Subject: 90 degree elbow for our 1,600 A busway

We fit out switchrooms and data halls, and need an elbow section to take our four-pole busway round a level corner. At one end it must bring its own connector for the next section. At the other, the next section brings the connector. We expect to take 2,000 a year, at a works cost of 500 euros or less.

Our straight lengths have a housing 140 mm wide and 160 mm high. Each ends in four copper blades, 144 x 4 mm at 25 mm pitch, bare for the last 41 mm and stopping 26 mm short of the joint centre. They stand between two earth plates, 1.5 mm thick, 151 mm high and 108 mm apart inside, which stop 10.5 mm short. Each earth plate has a notch in its top edge, 4 mm wide and 11 mm deep, 42 mm from the joint centre. Your connector must take such an end, and the elbow's other end must match it. Our joint covers screw to 13 mm holes, 84 mm apart, 198 mm from the joint centre.

Space is tight. The joint centres may lie 400 mm from the corner at most, and nothing may reach more than 110 mm sideways from the run's middle. The corner must be square within 1 degree. Two people lift the section, so 35 kg is the limit.

One fitter closes the joint from one side with one hand tool, pushing no more than 250 N on a 400 mm spanner. It must show from the floor that the joint is tight. The connector must come out while both sections stay on their hangers. A section hung the wrong way round must show before the joint is covered.

The busway runs at 1,000 V AC to IEC 61439-6, with 8 kV impulse and 70 kA peak short circuit. Rooms reach 35 °C. The housing may rise 55 K and the conductors 70 K. With our joint covers on, it must reach IP55.

The designer's answer:

**Taking four bars round the corner**

1. **The bars lie face to face.** Left at the blades' 25 mm pitch all the way, neighbouring bars would repel with about 15 N/mm at 70 kA. Over 280 mm of free leg that bends a 4 mm bar to 15 × 280² / 12 / 384 = 255 MPa, about where half-hard copper yields, so each leg would need extra supports. I wrap each bar in 0.5 mm of polyester film and press the four into a 20 mm stack between two steel walls. The walls back the bars and carry their heat away.

2. **Copper, one piece per pole.** The 144 x 4 mm section carries 1,600 / 576 = 2.8 A/mm². Each bar loses about 66 W when hot. With AC effects and the joint I estimate 260 W for three phases, and rises of 47 K at the housing and 60 K at the bars. Aluminium has 1.6 times the resistance: about 75 K at the housing, which fails. Each pole is one bent bar, so there is no corner weld to pay for or to heat up.

3. **Concentric bends, then a fan.** The bars turn the corner at middle radii of 12, 17, 22 and 27 mm, so they stay nested. Between 210 and 262 mm from the corner they spread from 5 to 25 mm pitch. The outer bars shift 30 mm in that length, at 30 degrees. The joint centres come at 360 mm.

4. **The housing is also the earth conductor.** Two 1.5 mm galvanised webs hold the stack, and their ends splay into the earth plates. Two L-shaped covers, each in one piece, set the angle of the corner. Their edges are hemmed round the webs' flanges and clinched at eight places each. Rivets or screws would add fasteners along every seam, which the cost aim speaks against. Plastic strips, bedded in sealant, fill the 6 mm between bar edges and covers.

**A connector that drops in from above**

5. **One pack, open below.** A connector pushed on endwise needs a section to move at least 36 mm along the run, and the sections must stay on their hangers. Separate bolts for each pole mean several nuts in 21 mm gaps. I choose a pack of plates on one bolt. Slackened two turns, it lowers over both sections' ends and lifts out again.

6. **Two splice plates per pole.** Each blade lies between two 5 mm copper plates, 124 mm long. The flat lap is 36 - 2.6 = 33.4 mm. Each plate carries 800 A, through 105 x 5 mm beside its hole: 1.5 A/mm². A 30 degree bevel all round leads the blades in. Silicone washers, 4 mm thick like the blades, hold the slots open when the pack is slack.

7. **Melamine insulators.** The pitch leaves 25 - 4 - 10 = 11 mm between poles. Glass-filled melamine resists tracking and heat. The shortest path from copper to earth runs through the front insulator's bore: 9 mm along its face and 9.5 mm through it, about 18 mm after play. At 1,000 V the standard asks 16 mm at most. The square collars that carry the splice plates stop 1 mm short of the next insulator, so the clamp force goes through the copper.

8. **Keys set the height and show a wrong section.** Four keys on the end insulators drop into the earth plates' notches. Without a notch below it, a key rests on the plate's edge and the pack stands up to 11 mm proud. At the elbow's own pack end one notch lies at 47 mm instead of 42, so its two ends can't be swapped unnoticed.

**One nut, tightened once**

9. **M12, class 10.9.** One bolt loads all the laps in series. At 90 N m, with waxed threads, the clamp is 90 / 3.1 = 29 to 90 / 2.4 = 38 kN. An M16 needs about 120 N m for 38 kN, or 300 N on the spanner, which is too much. In the M12, 451 MPa of tension and 213 MPa of torsion combine to about 580 MPa. Class 8.8 yields at 640 MPa, which leaves too little; 10.9 yields at 940.

10. **A disc spring at each end.** Copper warms and settles, and a stiff stack would lose its clamp. I estimate 0.7 mm of give in each spring at 38 kN.

11. **Ribbed pressure plates.** These are 3 mm steel, 206 x 152 mm, with lips and ribs against bending. The rear one's lips also hold a lock plate, which holds the bolt's square neck, so one spanner is enough.

12. **The nut measures the torque.** It has two heads joined by a thin neck. At about 90 N m the outer head twists off and takes a red tag with it. The inner head stays for service.

**Making 2,000 a year**

- Bars: cut from flat bar, bent, tinned. They differ only in length and bends, so they need no tools of their own. Inside radii are 6 mm or more.
- Webs and covers: laser and press brake, without dies of their own. Earth faces are masked from the coating.
- Splice plates: eight alike, so 16,000 a year pay for a compound die; then bevelled, tumbled and tinned.
- Insulators: press-moulded with draft. The three middle ones are alike.
- Edge strips: injection moulded, cored to 2.5 mm walls.
- Pressure plates: pressed. Disc springs: cut, coned, hardened and preset.
- Lock plate: cut from 10 mm plate. Nut: turned from hexagon bar, two for each elbow with the spare. Tube: sawn from square tube. Washers and tag: die-cut.
- Bought: M12 x 160 carriage bolt to DIN 603, and insulating film.

**Putting it together**

1. Wrap the bars, nest them against the outer web, and close the stack with the inner web.
2. Bed the edge strips in sealant and put on the covers. Press the webs together in a jig, then close and clinch the hems.
3. Bond the tube in the centre insulator. Stack the pack outward from it on both sides, pass the bolt through, and fit nut and tag.
4. Lower the pack on its end of the elbow and nip up the nut.
5. Test earth continuity, insulation and voltage withstand.

**Check against the brief**

- Fit to blades, earth plates, notches and joint covers: met, with blades of 144 x 4 mm at 25 mm pitch, earth plates 108 mm apart inside, notches at 42 mm on the end without the pack, and cover holes at 360 - 162 = 198 mm.
- Corner to joint centre, 400 mm: met, 360 mm.
- Sideways reach, 110 mm: met, 94 mm at the nut, 97.5 mm with it slack.
- Mass, 35 kg: met, about 30 kg, of which bars and splice plates are 13.8 + 5.8 = 19.6 kg.
- Square within 1 degree: to be tested; the covers and the assembly jig decide it.
- One tool from one side: met, as the lock plate holds the bolt and only the 19 mm nut is turned.
- Hand force, 250 N: met at 90 N m, with 90 / 0.4 = 225 N. The neck must shear below 100 N m, so its diameter is tried for each batch.
- Tightness seen from the floor: to be tested on site. A reopened joint shows it only with a new nut and tag.
- Connector out with sections hanging: met, but it needs 170 mm of lift above the run.
- Wrong section shows: for the elbow, or a straight length hung upside down, the pack stands up to 11 mm proud, though the nut can still be tightened. That the joint cover then won't fit is to be tested. Not met for a straight length turned end for end: its notches all lie at 42 mm, so the pack drops home and joins L3 to N. Before release, the straight lengths need one notch at 47 mm at their connector end too, and a connector keyed like this one, which the buyer must agree to. The model has neither yet.
- Rises of 55 and 70 K: estimated at 47 and 60 K, to be tested.
- 1,000 V and 8 kV: about 18 mm to earth; impulse to be tested.
- 70 kA peak: to be tested, above all the 1.5 mm webs between their hems. The earth path through webs and pressure plates needs its own short-circuit test.
- IP55: to be tested with the joint covers.
- 500 euros: not costed, which must be done before release. Weldless bars, repeated plates, hemmed seams and a bolt of standard size serve it.

Weak spots that remain:

- The clamp sits in the middle and the blades start 26 mm to each side of it. I estimate that only a fifth of the outer laps bears, at about 20 MPa. The joint's heating test must confirm that this is enough.
- Once the outer head is gone, retightening needs a torque wrench, and a reopened joint that is loose, and may burn, looks tight from the floor. Every reopened joint must therefore get a new shear nut with its tag. This stays open until the buyer agrees to make it a rule on site. I pack one spare set with each elbow, at the cost of one more turned nut. It serves one reopening; after that a new set must be ordered. The spare set isn't in the model yet.
- Blades and pack slots are bare until the joint is covered, so the run must be dead for any work.

design.py (build123d, millimetres) builds the pieces and their assembly, and ends with product, the parts list, where each made piece names the folder of its shop programs. Its other words: bodies: what moves as one, the first standing still; joins: how the copies of a body hold; joints: a tree, each at 0 in the pose drawn; after: joints that move first; holds_by: the pair that keeps a setting, or hand, or load; flexible: thin and springy; stops: copies that meet at the end of a range; order: each copy with the way it comes from, and how far; show: about six seconds of the product at work; stands: false if it is held, hung or bolted down; mounted: what a wall, door or bench holds; set: formed after fitting; comes_out: pulls right out; part_of: the larger machine; in_place: wound, tied or threaded where it sits; yearly: how many are made in a year; spec: the ratings, loads, sizes and flows of such a product; tools: tool points with their payload.

FILE: design.py
from build123d import *


# Housing. Stations run along each leg from the point where the legs' middle planes cross.
WIDTH, HEIGHT, LEG = 140, 160, 200
SHEET, BEND_R = 1.5, 1.5
CORNER_R = 8  # inside the inner web; wraps, bars and outer web are concentric with it
HEM, CUT_CORNER = 15, 30
HEM_START = 77  # the inner hems stop short of the corner to clear the brake's die
FIXING_D, FIXING_AT, FIXING_PITCH = 13, 162, 84  # for the joint covers of the run
CLINCH_AT, CLINCH_PITCH, CLINCH_D, CLINCH_H = (100, 180), 122, 4, 0.8  # buttons punched from the hems into the flanges
SPLAY_START, SPLAY_END, EARTH_R = 203, 240, 6
NOTCH_AT, NOTCH_W, NOTCH_DEPTH, NOTCH_R = 318, 4, 11, 4  # for the keys of a joint pack
PACK_NOTCH_AT = {-1: 313, 1: NOTCH_AT}  # at the pack's end the two differ, so that the ends can't be swapped
MITRE_GAP = 0.5  # between the inner flanges
STRIP_END, STRIP_W, STRIP_H = 202, 19.8, 6
STRIP_WALL, STRIP_R = 2.5, 1.5  # cored out under the cover

POLES = ["L3", "L2", "L1", "N"]  # from the inside of the bend
BAR_T, BAR_EDGE_R, FILM = 4, 1, 0.5
PITCH, FAN_START, FAN_END, FAN_R = 25, 210, 262, 8
WRAP_END, BLADE_END = 293, 334

# Joint pack. Its slots are open below: it is lowered, slack, between two sections that already hang in place, and lifts out again.
# A section that must come in endwise does so while the pack is raised by the depth of the notches.
JOINT = 360  # station of the bolt
INSULATOR_L, INSULATOR_H, INSULATOR_R, END_T = 160, 174, 12, 9.5
DRAFT, BEVEL, BEVEL_ANGLE = 1.5, 5, 60
HOOD_T, HOOD_GAP, HOLE_DRAFT = 5, 1.5, 1
GUIDE_PITCH, GUIDE_L, GUIDE_W, GUIDE_H, GUIDE_TOP = 74, 17, 4, 4, 10
LEDGE_L, LEDGE_H = 30, 6  # between the blades; they carry a splice plate that slides off its collar in the slack pack
LUG_AT, LUG_L, LUG_W, LUG_H = 50, 20, 9, 1.2
KEY_L, KEY_W, KEY_H = 13, 3, 5  # through a notch, into the hollow of a gusset
SPLICE_L, SPLICE_T, SPLICE_R = 124, 5, 5
LEAD_IN, LEAD_IN_L = 1.5, 2.6  # at 30 degrees, from below the tops of the guides
COLLAR, COLLAR_R = 38, 4  # 18 of creepage to the earth plate; IEC 61439 asks 16 at most for 1000 V
COLLAR_GAP, COLLAR_CHAMFER = 1, 0.8  # a collar takes none of the clamp, even with thin copper
TUBE, TUBE_HOLE, TUBE_L, TUBE_WALL, TUBE_R = 20, 20.35, 122, 3.5, 2
SPREADER, SPREADER_R = 48, 8
PLAY = 0.5
PLATE_L, PLATE_H, PLATE_T, PLATE_R, PLATE_CORNER = 206, 152, 3, 3, 2
PLATE_HOLE = 20.8  # slides on the tube when coated
LIP_L, LIP_H, STEP_L, STEP_H, LIP_R = 184, 13, 154, 20, 3
RELIEF, RELIEF_DEPTH = 3, 7  # where the lips end
RIB_PITCH, RIB_R, RIB_SUNK, RIB_BLEND = 86, 6.5, 0.5, 2
GUSSET_START, GUSSET_FULL, GUSSET_R, GUSSET_BLEND = 49, 61, 11.5, 14
DISC_D, DISC_T = 72, 5
DISC_BORE, DISC_CROWN, DISC_CONE = 13, 28, 5.5  # gives 0.7 at 38 kN, and still clears the tube by 2
THREAD, THREAD_PITCH = 12, 1.75  # ISO metric M12
BOLT_L, BOLT_THREAD, BOLT_SHANK, BOLT_TIP = 160, 36, 10.86, 1  # DIN 603
BOLT_HEAD_D, BOLT_HEAD_H, BOLT_SQUARE, BOLT_SQUARE_L = 30, 6.5, 12, 8
LOCK_W, LOCK_T, LOCK_R = 40, 10, 2  # takes the whole of the bolt's square
NUT_AF, NUT_OUTER, NUT_BORE, NUT_CHAMFER = 19, 8, 12.5, 1
NUT_INNER, NUT_THREAD = 12, 11.5  # waxed to a friction of 0.15 to 0.2, for a clamp of 38 to 29 kN
NECK_D, GROOVE_W = 14.4, 2  # shears at 90 N m in bar of 540 MPa; the diameter is tried for each batch
SEAT_AT, SEAT_D = 15, 15  # the tag's groove, beyond the neck and the bolt's tip
TAG_D, TAG_T, TAG_HOLE, TAG_SLOT, TAG_R = 56, 1.5, 15.3, 14, 2
SLACK, PACK_TRAVEL = 720, 170  # two turns back from nipped up free the pack
AMPS, VOLTS = 1600, 1000

# Worked out
LAYER = BAR_T + 2 * FILM
STACK = len(POLES) * LAYER
BAR_H = HEIGHT - 2 * (SHEET + STRIP_H + FILM)
CORNER = STACK / 2 + SHEET + CORNER_R  # station of the corner's centre
WEB_H = HEIGHT - 2 * (2 * SHEET + BEND_R)
HEM_R = SHEET / 2
HEM_ROOT = WIDTH / 2 - HEM_R - SHEET  # where the hems leave the cover and the flanges end
HEM_LEG = HEM - HEM_R - SHEET
FLANGE_START = {-1: CORNER + MITRE_GAP, 1: CUT_CORNER}
FIXINGS = [(-FIXING_AT, side * FIXING_PITCH / 2) for side in (-1, 1)]
CLINCHES = {side: [(-at, side * CLINCH_PITCH / 2) for at in CLINCH_AT] for side in (-1, 1)}
EARTH_END = JOINT - TUBE / 2 - PLAY
KEYS = {"rear": (JOINT - PACK_NOTCH_AT[1], NOTCH_AT - JOINT), "front": (PACK_NOTCH_AT[-1] - JOINT, JOINT - NOTCH_AT)}  # own end, next section
SLOT = BAR_T + 2 * SPLICE_T  # between two insulators
MIDDLE_T = PITCH - SLOT
BLADES = [(i - (len(POLES) - 1) / 2) * PITCH for i in range(len(POLES))]
EARTH = BLADES[-1] + SLOT / 2 + END_T  # inner face of an earth plate
PLATE_AT = EARTH + SHEET
DISC_AT = PLATE_AT + PLATE_T
NUT_AT = DISC_AT + DISC_T + DISC_CONE
NUT_L = SEAT_AT + GROOVE_W + NUT_OUTER
NUT_OFF = 360 * (BOLT_L - LOCK_T - 2 * NUT_AT) / THREAD_PITCH
AXIS = INSULATOR_H / 2  # height of the bolt
DIAGONAL = Plane((0, 0, 0), z_dir=(1, -1, 0))  # the legs mirror each other in it
ON_FLOOR = (Align.CENTER, Align.CENTER, Align.MIN)


def route(offset, spread, start, stop, end, radius):
    """Corners and radii of a middle line in plan: at offset in the housing, at spread at both ends."""
    leg = [(-end, spread), (-stop, spread), (-start, offset)]
    return leg + [(offset, offset)] + [(y, x) for x, y in reversed(leg)], [radius, radius, CORNER + offset, radius, radius]


def bar_route(pole, end=BLADE_END):
    return route(BLADES[pole] * LAYER / PITCH, BLADES[pole], FAN_START, FAN_END, end, FAN_R)


def web_route(side):
    return route(side * (STACK + SHEET) / 2, side * (EARTH + SHEET / 2), SPLAY_START, SPLAY_END, EARTH_END, BEND_R + SHEET / 2)


def strip(points, radii, section):
    """A section swept along a middle line."""
    with BuildPart() as part:
        with BuildLine() as path:
            FilletPolyline(*points, radius=radii)
        with BuildSketch(Plane(points[0], x_dir=(0, 1, 0), z_dir=(1, 0, 0))):
            add(section)
        sweep(path=path.wire())
    return part.part


def make_bar(pole):
    with BuildSketch() as section:
        RectangleRounded(BAR_T, BAR_H, BAR_EDGE_R)
    return strip(*bar_route(pole), section.sketch)


def make_wrap(pole):
    with BuildSketch() as section:
        RectangleRounded(LAYER, BAR_H + 2 * FILM, BAR_EDGE_R + FILM)
        RectangleRounded(BAR_T, BAR_H, BAR_EDGE_R, mode=Mode.SUBTRACT)
    return strip(*bar_route(pole, WRAP_END), section.sketch)


def web_leg(side, notch_at):
    """Half a wall, up to the middle of the corner. Its splayed end is an earth plate."""
    with BuildSketch() as section:
        Rectangle(SHEET, WEB_H)
    with BuildPart() as web:
        with BuildSketch(Plane.YZ.offset(-LEG)):  # channel
            with Locations((side * (STACK + WIDTH) / 2, 0)):
                RectangleRounded(WIDTH, HEIGHT - 2 * SHEET, BEND_R + SHEET)
                RectangleRounded(WIDTH - 2 * SHEET, HEIGHT - 4 * SHEET, BEND_R, mode=Mode.SUBTRACT)
            Rectangle(2 * HEM_ROOT, HEIGHT, mode=Mode.INTERSECT)
        extrude(amount=LEG - FLANGE_START[side])
        split(bisect_by=Plane((-MITRE_GAP, 0, 0), z_dir=(-1, 1, 0)))
        with Locations((-FIXING_AT, side * FIXING_PITCH / 2)):
            Hole(FIXING_D / 2)
        with Locations(*CLINCHES[side]):
            Hole(CLINCH_D / 2)
        add(strip(*web_route(side), section.sketch))
        split(bisect_by=DIAGONAL, keep=Keep.BOTTOM)
        with BuildSketch(Plane.XZ):
            with Locations((-notch_at, WEB_H / 2)):
                SlotOverall(2 * NOTCH_DEPTH, NOTCH_W, rotation=90)
        extrude(amount=-side * WIDTH, mode=Mode.SUBTRACT)
        across = web.edges().filter_by(Axis.Y).group_by(Axis.X)
        fillet(across[0], EARTH_R)
        mouth = -notch_at + NOTCH_W / 2
        fillet(web.edges().filter_by(Axis.Y).filter_by_position(Axis.X, mouth - 0.1, mouth + 0.1).sort_by(Axis.Z)[-1], NOTCH_R)
    return web.part


def make_web(side):
    """The inner (-1) or outer (1) wall."""
    with BuildPart() as web:
        add(web_leg(side, PACK_NOTCH_AT[side]))
        mirror(web_leg(side, NOTCH_AT), about=DIAGONAL)
    return web.part


def hem_leg(side):
    """The straight of a hem before it is folded; the inner ones are mitred."""
    start, mitre = (HEM_START, HEM_LEG) if side < 0 else (CUT_CORNER, 0)
    root, tip = side * HEM_ROOT, side * (HEM_ROOT + HEM_LEG)
    return [(-LEG, root), (-start, root), (-start - mitre, tip), (-LEG, tip)][::side]


def make_cover(fold=180):
    """The hems close round the webs' flanges, and are clinched into them."""
    with BuildPart() as cover:
        with BuildSketch():
            middle = (HEM_ROOT - CUT_CORNER) / 2
            Polygon((-LEG, -HEM_ROOT), (-HEM_ROOT, -HEM_ROOT), (middle, middle), (-CUT_CORNER, HEM_ROOT), (-LEG, HEM_ROOT), align=None)
            with Locations(*FIXINGS):
                Circle(FIXING_D / 2, mode=Mode.SUBTRACT)
        extrude(amount=SHEET)
        for side in (-1, 1):
            hinge = Axis((0, side * HEM_ROOT, SHEET + HEM_R), (side, 0, 0))
            with BuildPart(mode=Mode.PRIVATE) as leg:
                with BuildSketch():
                    Polygon(*hem_leg(side), align=None)
                extrude(amount=SHEET)
            revolve(leg.faces().sort_by(Axis((0, 0, 0), (0, side, 0)))[0], hinge, fold)
            add(leg.part.rotate(hinge, fold))
            if fold == 180:
                for level, mode in ((2 * SHEET, Mode.ADD), (3 * SHEET, Mode.SUBTRACT)):
                    with BuildSketch(Plane.XY.offset(level)), Locations(*CLINCHES[side]):
                        Circle(CLINCH_D / 2)
                    extrude(amount=-CLINCH_H, mode=mode)
        mirror(about=DIAGONAL)
    return cover.part


def make_edge_strip():
    """Keeps the edges of the bars off a cover, and closes the slit at the corner."""
    with BuildPart() as edge_strip:
        for wall, mode in ((0, Mode.ADD), (STRIP_WALL, Mode.SUBTRACT)):
            with BuildSketch():
                with BuildLine():
                    FilletPolyline((wall - STRIP_END, 0), (0, 0), (0, wall - STRIP_END), radius=CORNER)
                trace(line_width=STRIP_W - 2 * wall)
                fillet(vertices().group_by(Axis.X)[0] + vertices().group_by(Axis.Y)[0], 2 * STRIP_R)
            extrude(amount=STRIP_H - wall, dir=(0, 0, 1), taper=DRAFT, mode=mode)
        fillet(edge_strip.edges().group_by(Axis.Z)[-2], STRIP_R)
    return edge_strip.part


def make_guides():
    """Four ramps that lead the blades over the edges of a splice plate."""
    start = SPLICE_L / 2 + PLAY
    with BuildPart() as guides:
        with BuildSketch(), Locations((start + GUIDE_L / 2, GUIDE_PITCH / 2)):
            Rectangle(GUIDE_L, GUIDE_W + PLAY)
        with BuildSketch(Plane.XY.offset(GUIDE_H)), Locations((start + (PLAY + GUIDE_TOP) / 2, GUIDE_PITCH / 2)):
            Rectangle(GUIDE_TOP, GUIDE_W)
        loft()
        mirror(about=Plane.XZ)
        mirror(about=Plane.YZ)
    return guides.part


def make_insulator(kind):
    """A "rear", "middle" or "front" plate. Hood and collar bridge the slot before it, and stop short of the next plate."""
    thick = MIDDLE_T if kind == "middle" else END_T - BEVEL
    reach = 0 if kind == "front" else SLOT - PLAY
    guides, face = make_guides(), Plane.XY.offset(thick)
    with BuildPart() as insulator:
        with BuildSketch():
            RectangleRounded(INSULATOR_L, INSULATOR_H, INSULATOR_R)
        extrude(amount=thick + reach, taper=DRAFT)
        if reach:
            with BuildSketch(face):
                RectangleRounded(INSULATOR_L - 2 * HOOD_T, INSULATOR_H - 2 * HOOD_T, INSULATOR_R - HOOD_T)
            extrude(amount=reach, taper=-DRAFT, mode=Mode.SUBTRACT)
            with BuildSketch(face), Locations((0, BAR_H / 2 + FILM + HOOD_GAP)):
                Rectangle(INSULATOR_L, INSULATOR_H, align=(Align.CENTER, Align.MAX))
            extrude(amount=reach, taper=-DRAFT, mode=Mode.SUBTRACT)
        if kind == "middle":
            add(Rot(180, 0, 0) * guides)
        else:
            extrude(insulator.faces().sort_by(Axis.Z)[0], BEVEL, taper=BEVEL_ANGLE)  # leads the earth plate in
            with BuildSketch(Plane.XY.offset(-BEVEL)), Locations(*[(x, WEB_H / 2 - NOTCH_DEPTH + KEY_L / 2) for x in KEYS[kind]]):
                SlotOverall(KEY_L, KEY_W, rotation=90)  # the pack hangs on these, and stands proud on a section that is the wrong way round
            extrude(amount=-KEY_H, taper=DRAFT)
        if reach:
            with BuildSketch(face):
                RectangleRounded(COLLAR, COLLAR, COLLAR_R)
            extrude(amount=SLOT - COLLAR_GAP, taper=DRAFT)
            chamfer(insulator.faces().sort_by_distance((0, 0, thick + SLOT))[0].edges(), COLLAR_CHAMFER)
        else:
            with BuildSketch(), Locations((-LUG_AT, WEB_H / 2 + PLAY + LUG_W / 2)):
                Rectangle(LUG_L, LUG_W)  # a lug marks the side that takes the section's own end
            extrude(amount=-BEVEL - LUG_H, taper=DRAFT)
        add(face * guides)
        if kind != "rear":
            with BuildSketch(-Plane.XY if reach else face), GridLocations(0, BAR_H + 2 * PLAY + GUIDE_W, 1, 2):
                Rectangle(LEDGE_L, GUIDE_W)  # ledges, on the face that a collar points at
            extrude(amount=LEDGE_H, taper=DRAFT)
        with BuildSketch():
            RectangleRounded(TUBE_HOLE, TUBE_HOLE, TUBE_R)
        extrude(amount=PITCH, both=True, taper=-HOLE_DRAFT, mode=Mode.SUBTRACT)
    return insulator.part


def make_splice_plate():
    """Its bevelled face lies on the blades."""
    with BuildPart() as plate:
        with BuildSketch():
            RectangleRounded(SPLICE_L, BAR_H, SPLICE_R)
            RectangleRounded(COLLAR + PLAY, COLLAR + PLAY, COLLAR_R, mode=Mode.SUBTRACT)
        extrude(amount=SPLICE_T)
        top = plate.faces().sort_by(Axis.Z)[-1]
        chamfer(top.outer_wire().edges(), LEAD_IN_L, LEAD_IN, reference=top)
    return plate.part


def make_spreader():
    """As thick as a blade: it keeps a slot open, and the slack pack at the blades' pitch."""
    with BuildPart() as washer:
        with BuildSketch():
            RectangleRounded(SPREADER, SPREADER, SPREADER_R)
            RectangleRounded(COLLAR + PLAY, COLLAR + PLAY, COLLAR_R, mode=Mode.SUBTRACT)
        extrude(amount=BAR_T)
    return washer.part


def make_tube():
    """Insulates the bolt, keys the plates, and passes between the ends of the earth plates."""
    with BuildPart() as tube:
        with BuildSketch():
            RectangleRounded(TUBE, TUBE, TUBE_R)
            Rectangle(TUBE - 2 * TUBE_WALL, TUBE - 2 * TUBE_WALL, mode=Mode.SUBTRACT)
        extrude(amount=TUBE_L / 2, both=True)
    return tube.part


def plate_form(level):
    """All that lies over the pressure plate's back (level 0) or over its face (level PLATE_T)."""
    high, under = 2 * STEP_H, PLATE_T - level
    with BuildPart() as rib:
        with BuildSketch():
            half = [(RIB_R, GUSSET_START), (GUSSET_R, GUSSET_FULL), (GUSSET_R, PLATE_H / 2 + PLATE_T), (0, PLATE_H / 2 + PLATE_T)]
            half = [(max(r - under, 0), y) for r, y in half]
            Polygon(*[(r, -y) for r, y in reversed(half)], *half, align=None)
            fillet(vertices().filter_by_position(Axis.Y, -GUSSET_FULL, GUSSET_FULL), GUSSET_BLEND)
        revolve(axis=Axis.Y)
    with BuildPart() as form:
        with Locations((0, 0, level)):
            Box(LIP_L + RELIEF + 2 * STEP_H, PLATE_H - 2 * level, high - level, align=ON_FLOOR)
        fillet(form.edges().filter_by(Axis.X).group_by(Axis.Z)[0], PLATE_R + under)
        with Locations((0, 0, level)), GridLocations(LIP_L + RELIEF + STEP_H, 0, 2, 1):
            Box(STEP_H, (PLATE_H + STEP_H) / 2, high - level, align=(Align.CENTER, Align.MIN, Align.MIN))  # flat upper corners; the lower ones follow the bend
        with Locations((0, 0, -RIB_SUNK)), GridLocations(RIB_PITCH, 0, 2, 1):
            add(rib.part, mode=Mode.SUBTRACT)
        fillet(form.edges(Select.NEW), RIB_BLEND + under)
    return form.part


def make_pressure_plate():
    """Two ribs, which flare into gussets under the stepped lips. The whole lower edge curves away, to ride over an earth plate."""
    back, face = plate_form(0), plate_form(PLATE_T)
    with BuildPart() as plate:
        add(back)
        add(face, mode=Mode.SUBTRACT)
        with BuildSketch(Plane.XZ):
            RectangleRounded(LIP_L, 2 * LIP_H, LIP_R)
            RectangleRounded(STEP_L, 2 * STEP_H, LIP_R)
            Rectangle(PLATE_L, 2 * (PLATE_T + PLATE_R))
        extrude(amount=PLATE_H / 2, both=True, mode=Mode.INTERSECT)
        with BuildSketch():
            RectangleRounded(PLATE_HOLE, PLATE_HOLE, TUBE_R)
            with GridLocations(LIP_L + RELIEF, PLATE_H, 2, 2):
                SlotOverall(2 * RELIEF_DEPTH, RELIEF, rotation=90)
        extrude(amount=STEP_H, mode=Mode.SUBTRACT)
        ends = plate.edges().filter_by(Axis.Z).group_by(Axis.X)
        fillet(ends[0] + ends[-1], PLATE_CORNER)
    return plate.part


def make_disc_spring():
    under = [(DISC_BORE / 2, DISC_CONE), (DISC_CROWN / 2, DISC_CONE), (DISC_D / 2, 0)]
    with BuildPart() as disc:
        with BuildSketch(Plane.XZ):
            Polygon(*under, *[(r, z + DISC_T) for r, z in reversed(under)], align=None)
        revolve(axis=Axis.Z)
    return disc.part


def make_bolt():
    dome = (BOLT_HEAD_D**2 / 4 + BOLT_HEAD_H**2) / (2 * BOLT_HEAD_H)
    hanging = (Align.CENTER, Align.CENTER, Align.MAX)
    with BuildPart() as bolt:
        with Locations((0, 0, BOLT_HEAD_H - dome)):
            Sphere(dome)
        split(bisect_by=Plane.XY, keep=Keep.TOP)
        Box(BOLT_SQUARE, BOLT_SQUARE, BOLT_SQUARE_L, align=hanging)
        Cylinder(BOLT_SHANK / 2, BOLT_L, align=hanging)
        with Locations((0, 0, BOLT_THREAD - BOLT_L)):
            Cylinder(THREAD / 2, BOLT_THREAD, align=hanging)
        chamfer(bolt.edges().sort_by(Axis.Z)[0], BOLT_TIP)
    return bolt.part


def make_lock_plate():
    """Lies between the rear pressure plate's lips and keeps the bolt from turning, so that one spanner is enough."""
    with BuildPart() as plate:
        with BuildSketch():
            RectangleRounded(LOCK_W, PLATE_H - 2 * (PLATE_T + PLAY), LOCK_R)
            RectangleRounded(BOLT_SQUARE + PLAY, BOLT_SQUARE + PLAY, PLAY, mode=Mode.SUBTRACT)
        extrude(amount=LOCK_T)
    return plate.part


def make_shear_nut():
    """The outer head twists off at the neck and takes the tag with it; the inner one stays for service."""
    flats, corner = NUT_AF / 2, NUT_AF / 3**0.5
    with BuildPart() as nut:
        with BuildSketch(Plane.XZ):
            Polygon((0, 0), (flats, 0), (corner, NUT_CHAMFER), (corner, NUT_L - NUT_CHAMFER), (flats, NUT_L), (0, NUT_L), align=None)
            with Locations((NECK_D / 2, NUT_INNER), (SEAT_D / 2, SEAT_AT)):
                Rectangle(corner, GROOVE_W, align=Align.MIN, mode=Mode.SUBTRACT)
        revolve(axis=Axis.Z)
        with BuildSketch():
            RegularPolygon(flats, 6, major_radius=False)
        extrude(amount=NUT_L, mode=Mode.INTERSECT)
        with Locations((0, 0, NUT_L)):
            CounterBoreHole(THREAD / 2, NUT_BORE / 2, NUT_L - NUT_THREAD)
    return nut.part


def make_tag():
    """Clips in the groove of the nut's outer head."""
    with BuildPart() as tag:
        with BuildSketch():
            Circle(TAG_D / 2)
            Circle(TAG_HOLE / 2, mode=Mode.SUBTRACT)
            Rectangle(TAG_SLOT, TAG_D, align=(Align.CENTER, Align.MAX), mode=Mode.SUBTRACT)
            fillet(vertices().group_by(Axis.Y)[0], TAG_R)
        extrude(amount=TAG_T)
    return tag.part


def front(depth):
    """A place on the bolt's axis, depth toward the nut."""
    return Location((-JOINT, -depth, AXIS), (90, 0, 0))


def rear(depth):
    return Location((-JOINT, depth, AXIS), (90, 180, 0))

if __name__ == "__main__":
    level = Location((0, 0, AXIS))
    below_above = [level, level * Location((0, 0, 0), (1, 1, 0), 180)]
    cover, edge_strip, middle = make_cover(), make_edge_strip(), make_insulator("middle")
    splice, spreader, plate, disc = make_splice_plate(), make_spreader(), make_pressure_plate(), make_disc_spring()
    assembly = Compound(children=[
        level * make_web(-1),  # Inner web-1
        level * make_web(1),  # Outer web-1
        *[place * Pos(0, 0, -HEIGHT / 2) * cover for place in below_above],  # Cover
        *[place * Pos(0, 0, SHEET - HEIGHT / 2) * edge_strip for place in below_above],  # Edge strip
        level * make_bar(0),  # Bar L3-1
        level * make_bar(1),  # Bar L2-1
        level * make_bar(2),  # Bar L1-1
        level * make_bar(3),  # Bar N-1
        level * make_wrap(0),  # Wrap L3-1
        level * make_wrap(1),  # Wrap L2-1
        level * make_wrap(2),  # Wrap L1-1
        level * make_wrap(3),  # Wrap N-1
        front(BEVEL - EARTH) * make_insulator("rear"),  # Rear insulator-1
        *[front(blade + SLOT / 2) * middle for blade in BLADES[:-1]],  # Middle insulator
        rear(BEVEL - EARTH) * make_insulator("front"),  # Front insulator-1
        *[place * splice for blade in BLADES for place in (front(blade - SLOT / 2), rear(-blade - SLOT / 2))],  # Splice plate
        *[front(blade - BAR_T / 2) * spreader for blade in BLADES],  # Spreader washer
        front(0) * make_tube(),  # Insulating tube-1
        *[place(PLATE_AT) * plate for place in (rear, front)],  # Pressure plate
        *[place(DISC_AT) * disc for place in (rear, front)],  # Disc spring
        rear(NUT_AT) * make_lock_plate(),  # Lock plate-1
        rear(NUT_AT + LOCK_T) * make_bolt(),  # Bolt-1
        front(NUT_AT) * Rot(0, 0, 30) * make_shear_nut(),  # Shear nut-1
        front(NUT_AT + SEAT_AT + (GROOVE_W - TAG_T) / 2) * make_tag(),  # Torque tag-1
    ])

GALVANISED, GREY, RED = "galvanised steel DX51D", "#d2d5d3 paint", "#d81f4a plastic"
BARS = [f"Bar {pole}-1" for pole in POLES]
SPLICES = [f"Splice plate-{i + 1}" for i in range(2 * len(POLES))]
INSULATORS = ["Rear insulator-1", "Middle insulator-1", "Middle insulator-2", "Middle insulator-3", "Front insulator-1"]
LAYERS = [copy for i in range(len(POLES)) for copy in (INSULATORS[i], SPLICES[2 * i], f"Spreader washer-{i + 1}", SPLICES[2 * i + 1])]
PACK = ["Bolt-1", "Lock plate-1", "Disc spring-1", "Pressure plate-1", *LAYERS, INSULATORS[-1], "Pressure plate-2", "Disc spring-2"]  # from the rear
MIDDLE = PACK.index("Middle insulator-2")
WEBS = ["Inner web-1", "Outer web-1"]

product = {
    "name": "Busway elbow, 1600 A, with joint pack",
    "yearly": 2000,
    "pieces": {
        "Inner web": {"folder": "inner_web", "material": GALVANISED, "finish": GREY},
        "Outer web": {"folder": "outer_web", "material": GALVANISED, "finish": GREY},
        "Cover": {"folder": "cover", "material": "steel DC01", "finish": GREY, "set": True},
        "Edge strip": {"folder": "edge_strip", "material": "PBT-GF30 V0", "finish": "white plastic"},
        **{f"Bar {pole}": {"folder": f"bar_{pole.lower()}", "material": "copper", "finish": "tin"} for pole in POLES},
        **{f"Wrap {pole}": {"bought": "polyester insulating film, class B 130 C, 2 layers of 0.25", "material": "PET", "finish": "#a4a9a8 plastic", "flexible": True} for pole in POLES},
        # Glass-filled melamine is flame retardant and resists tracking (CTI 600)
        **{f"{kind} insulator": {"folder": f"{kind.lower()}_insulator", "material": "melamine", "finish": RED} for kind in ("Rear", "Middle", "Front")},
        "Splice plate": {"folder": "splice_plate", "material": "copper", "finish": "tin"},
        "Spreader washer": {"folder": "spreader_washer", "material": "silicone", "finish": "white rubber"},
        "Insulating tube": {"folder": "insulating_tube", "material": "PBT-GF30 V0", "finish": "black plastic"},
        "Pressure plate": {"folder": "pressure_plate", "material": GALVANISED, "finish": GREY},
        "Disc spring": {"folder": "disc_spring", "material": "spring steel", "finish": "zinc steel"},  # 51CrV4, preset
        "Lock plate": {"folder": "lock_plate", "material": "mild steel S235", "finish": "zinc steel"},
        "Bolt": {"bought": f"carriage bolt M{THREAD} x {BOLT_L}, DIN 603, class 10.9, zinc flake", "material": "zinc steel", "finish": "zinc steel", "grams": 140,
                 "threads": [{"male": True, "d": THREAD, "pitch": THREAD_PITCH, "from": [0, 0, -BOLT_L], "to": [0, 0, BOLT_THREAD - BOLT_L]}]},
        "Shear nut": {"folder": "shear_nut", "material": "free-cutting steel 11SMnPb30", "finish": "zinc steel"},
        "Torque tag": {"folder": "torque_tag", "material": "PC V0", "finish": "#f5232f plastic", "flexible": True},
    },
    "bodies": {"elbow": ["Outer web-1"], "pack": [*PACK, "Insulating tube-1"], "nut": ["Shear nut-1", "Torque tag-1"]},
    "joins": [
        # Hemmed and clinched on bare zinc while a jig presses the webs on the bars; eight clinches hold and earth each cover
        *[[f"Cover-{i}", web, "crimp"] for i in (1, 2) for web in WEBS],
        *[[f"Edge strip-{i}", wall, "glue"] for i in (1, 2) for wall in (*WEBS, f"Cover-{i}")],  # a bead of sealant that shuts the seams
        ["Insulating tube-1", "Middle insulator-2", "glue"],  # heat-resistant epoxy; it keeps the tube centred
        ["Torque tag-1", "Shear nut-1", "snap"],
    ],
    "joints": [
        {"name": "pack", "type": "slide", "on": "elbow", "moves": "pack", "at": [-JOINT, 0, AXIS], "axis": [0, 0, 1], "range": [0, PACK_TRAVEL],
         "after": {"nut": SLACK}, "comes_out": True, "holds_by": ["Pressure plate-2", "Inner web-1"]},
        {"name": "nut", "type": "screw", "on": "pack", "moves": "nut", "at": [-JOINT, -NUT_AT, AXIS], "axis": [0, -1, 0], "pitch": THREAD_PITCH, "range": [0, NUT_OFF],
         "comes_out": True, "holds_by": ["Shear nut-1", "Disc spring-2"]},
    ],
    "stops": [
        {"joint": "pack", "at": 0, "between": ["Front insulator-1", "Inner web-1"]},
        {"joint": "nut", "at": 0, "between": ["Shear nut-1", "Disc spring-2"]},
    ],
    "order": [
        *[{"group": pole, "steps": [{"put": [f"Bar {pole}-1"]}, {"put": [f"Wrap {pole}-1"], "in_place": "wound"}]} for pole in POLES],
        {"put": ["Outer web-1"]},
        *[{"put": [f"@{pole}"], "from": [-1, -1, 0], "travel": EARTH_END} for pole in reversed(POLES)],
        {"put": ["Inner web-1"], "from": [-1, -1, 0], "travel": EARTH_END},
        *[{"put": [f"{piece}-{i}"], "from": [0, 0, up], "travel": 2 * HEM} for i, up in ((1, -1), (2, 1)) for piece in ("Edge strip", "Cover")],
        {"group": "joint pack", "steps": [
            {"put": ["Insulating tube-1"]},
            *[{"put": [copy], "from": [0, -1, 0], "travel": TUBE_L} for copy in PACK[MIDDLE:]],
            *[{"put": [copy], "from": [0, 1, 0], "travel": BOLT_L + PITCH} for copy in reversed(PACK[:MIDDLE])],
            {"put": ["Shear nut-1"], "from": [0, -1, 0], "travel": NUT_L},
            {"put": ["Torque tag-1"], "from": [0, 0, 1], "travel": TAG_D},
        ]},
        {"put": ["@joint pack"], "from": [0, 0, 1], "travel": PACK_TRAVEL},
    ],
    "show": [
        {"move": {"nut": SLACK}, "seconds": 1.5},
        {"move": {"pack": PACK_TRAVEL}, "seconds": 1.5},
        {"move": {"pack": 0}, "seconds": 1.5},
        {"move": {"nut": 0}, "seconds": 1.5},
    ],
    "stands": False,
    "mounted": ["Cover-1"],  # it lies on the run's hangers
    "part_of": "busway run",
    "spec": {
        "size": [JOINT + PLATE_L / 2 + WIDTH / 2, EARTH_END + NUT_AT + LOCK_T + BOLT_HEAD_H, INSULATOR_H],
        "volts": VOLTS,
        "watts": 260,
        "grams": 30000,
        "amps": {**{bar: AMPS for bar in BARS}, **{splice: AMPS / 2 for splice in SPLICES}},
        "live": {copy: VOLTS for copy in BARS + SPLICES},
        # The run is switched off first; the nut is only slackened, and both sections stay on their hangers
        "swap": {"pull": [0, 0, 1], "grip": "Pressure plate-2", "release": "nut", "tools": True, "undo": ["Shear nut-1"]},
        "loads": [{"joint": "nut", "newton_metres": 90}],
    },
}
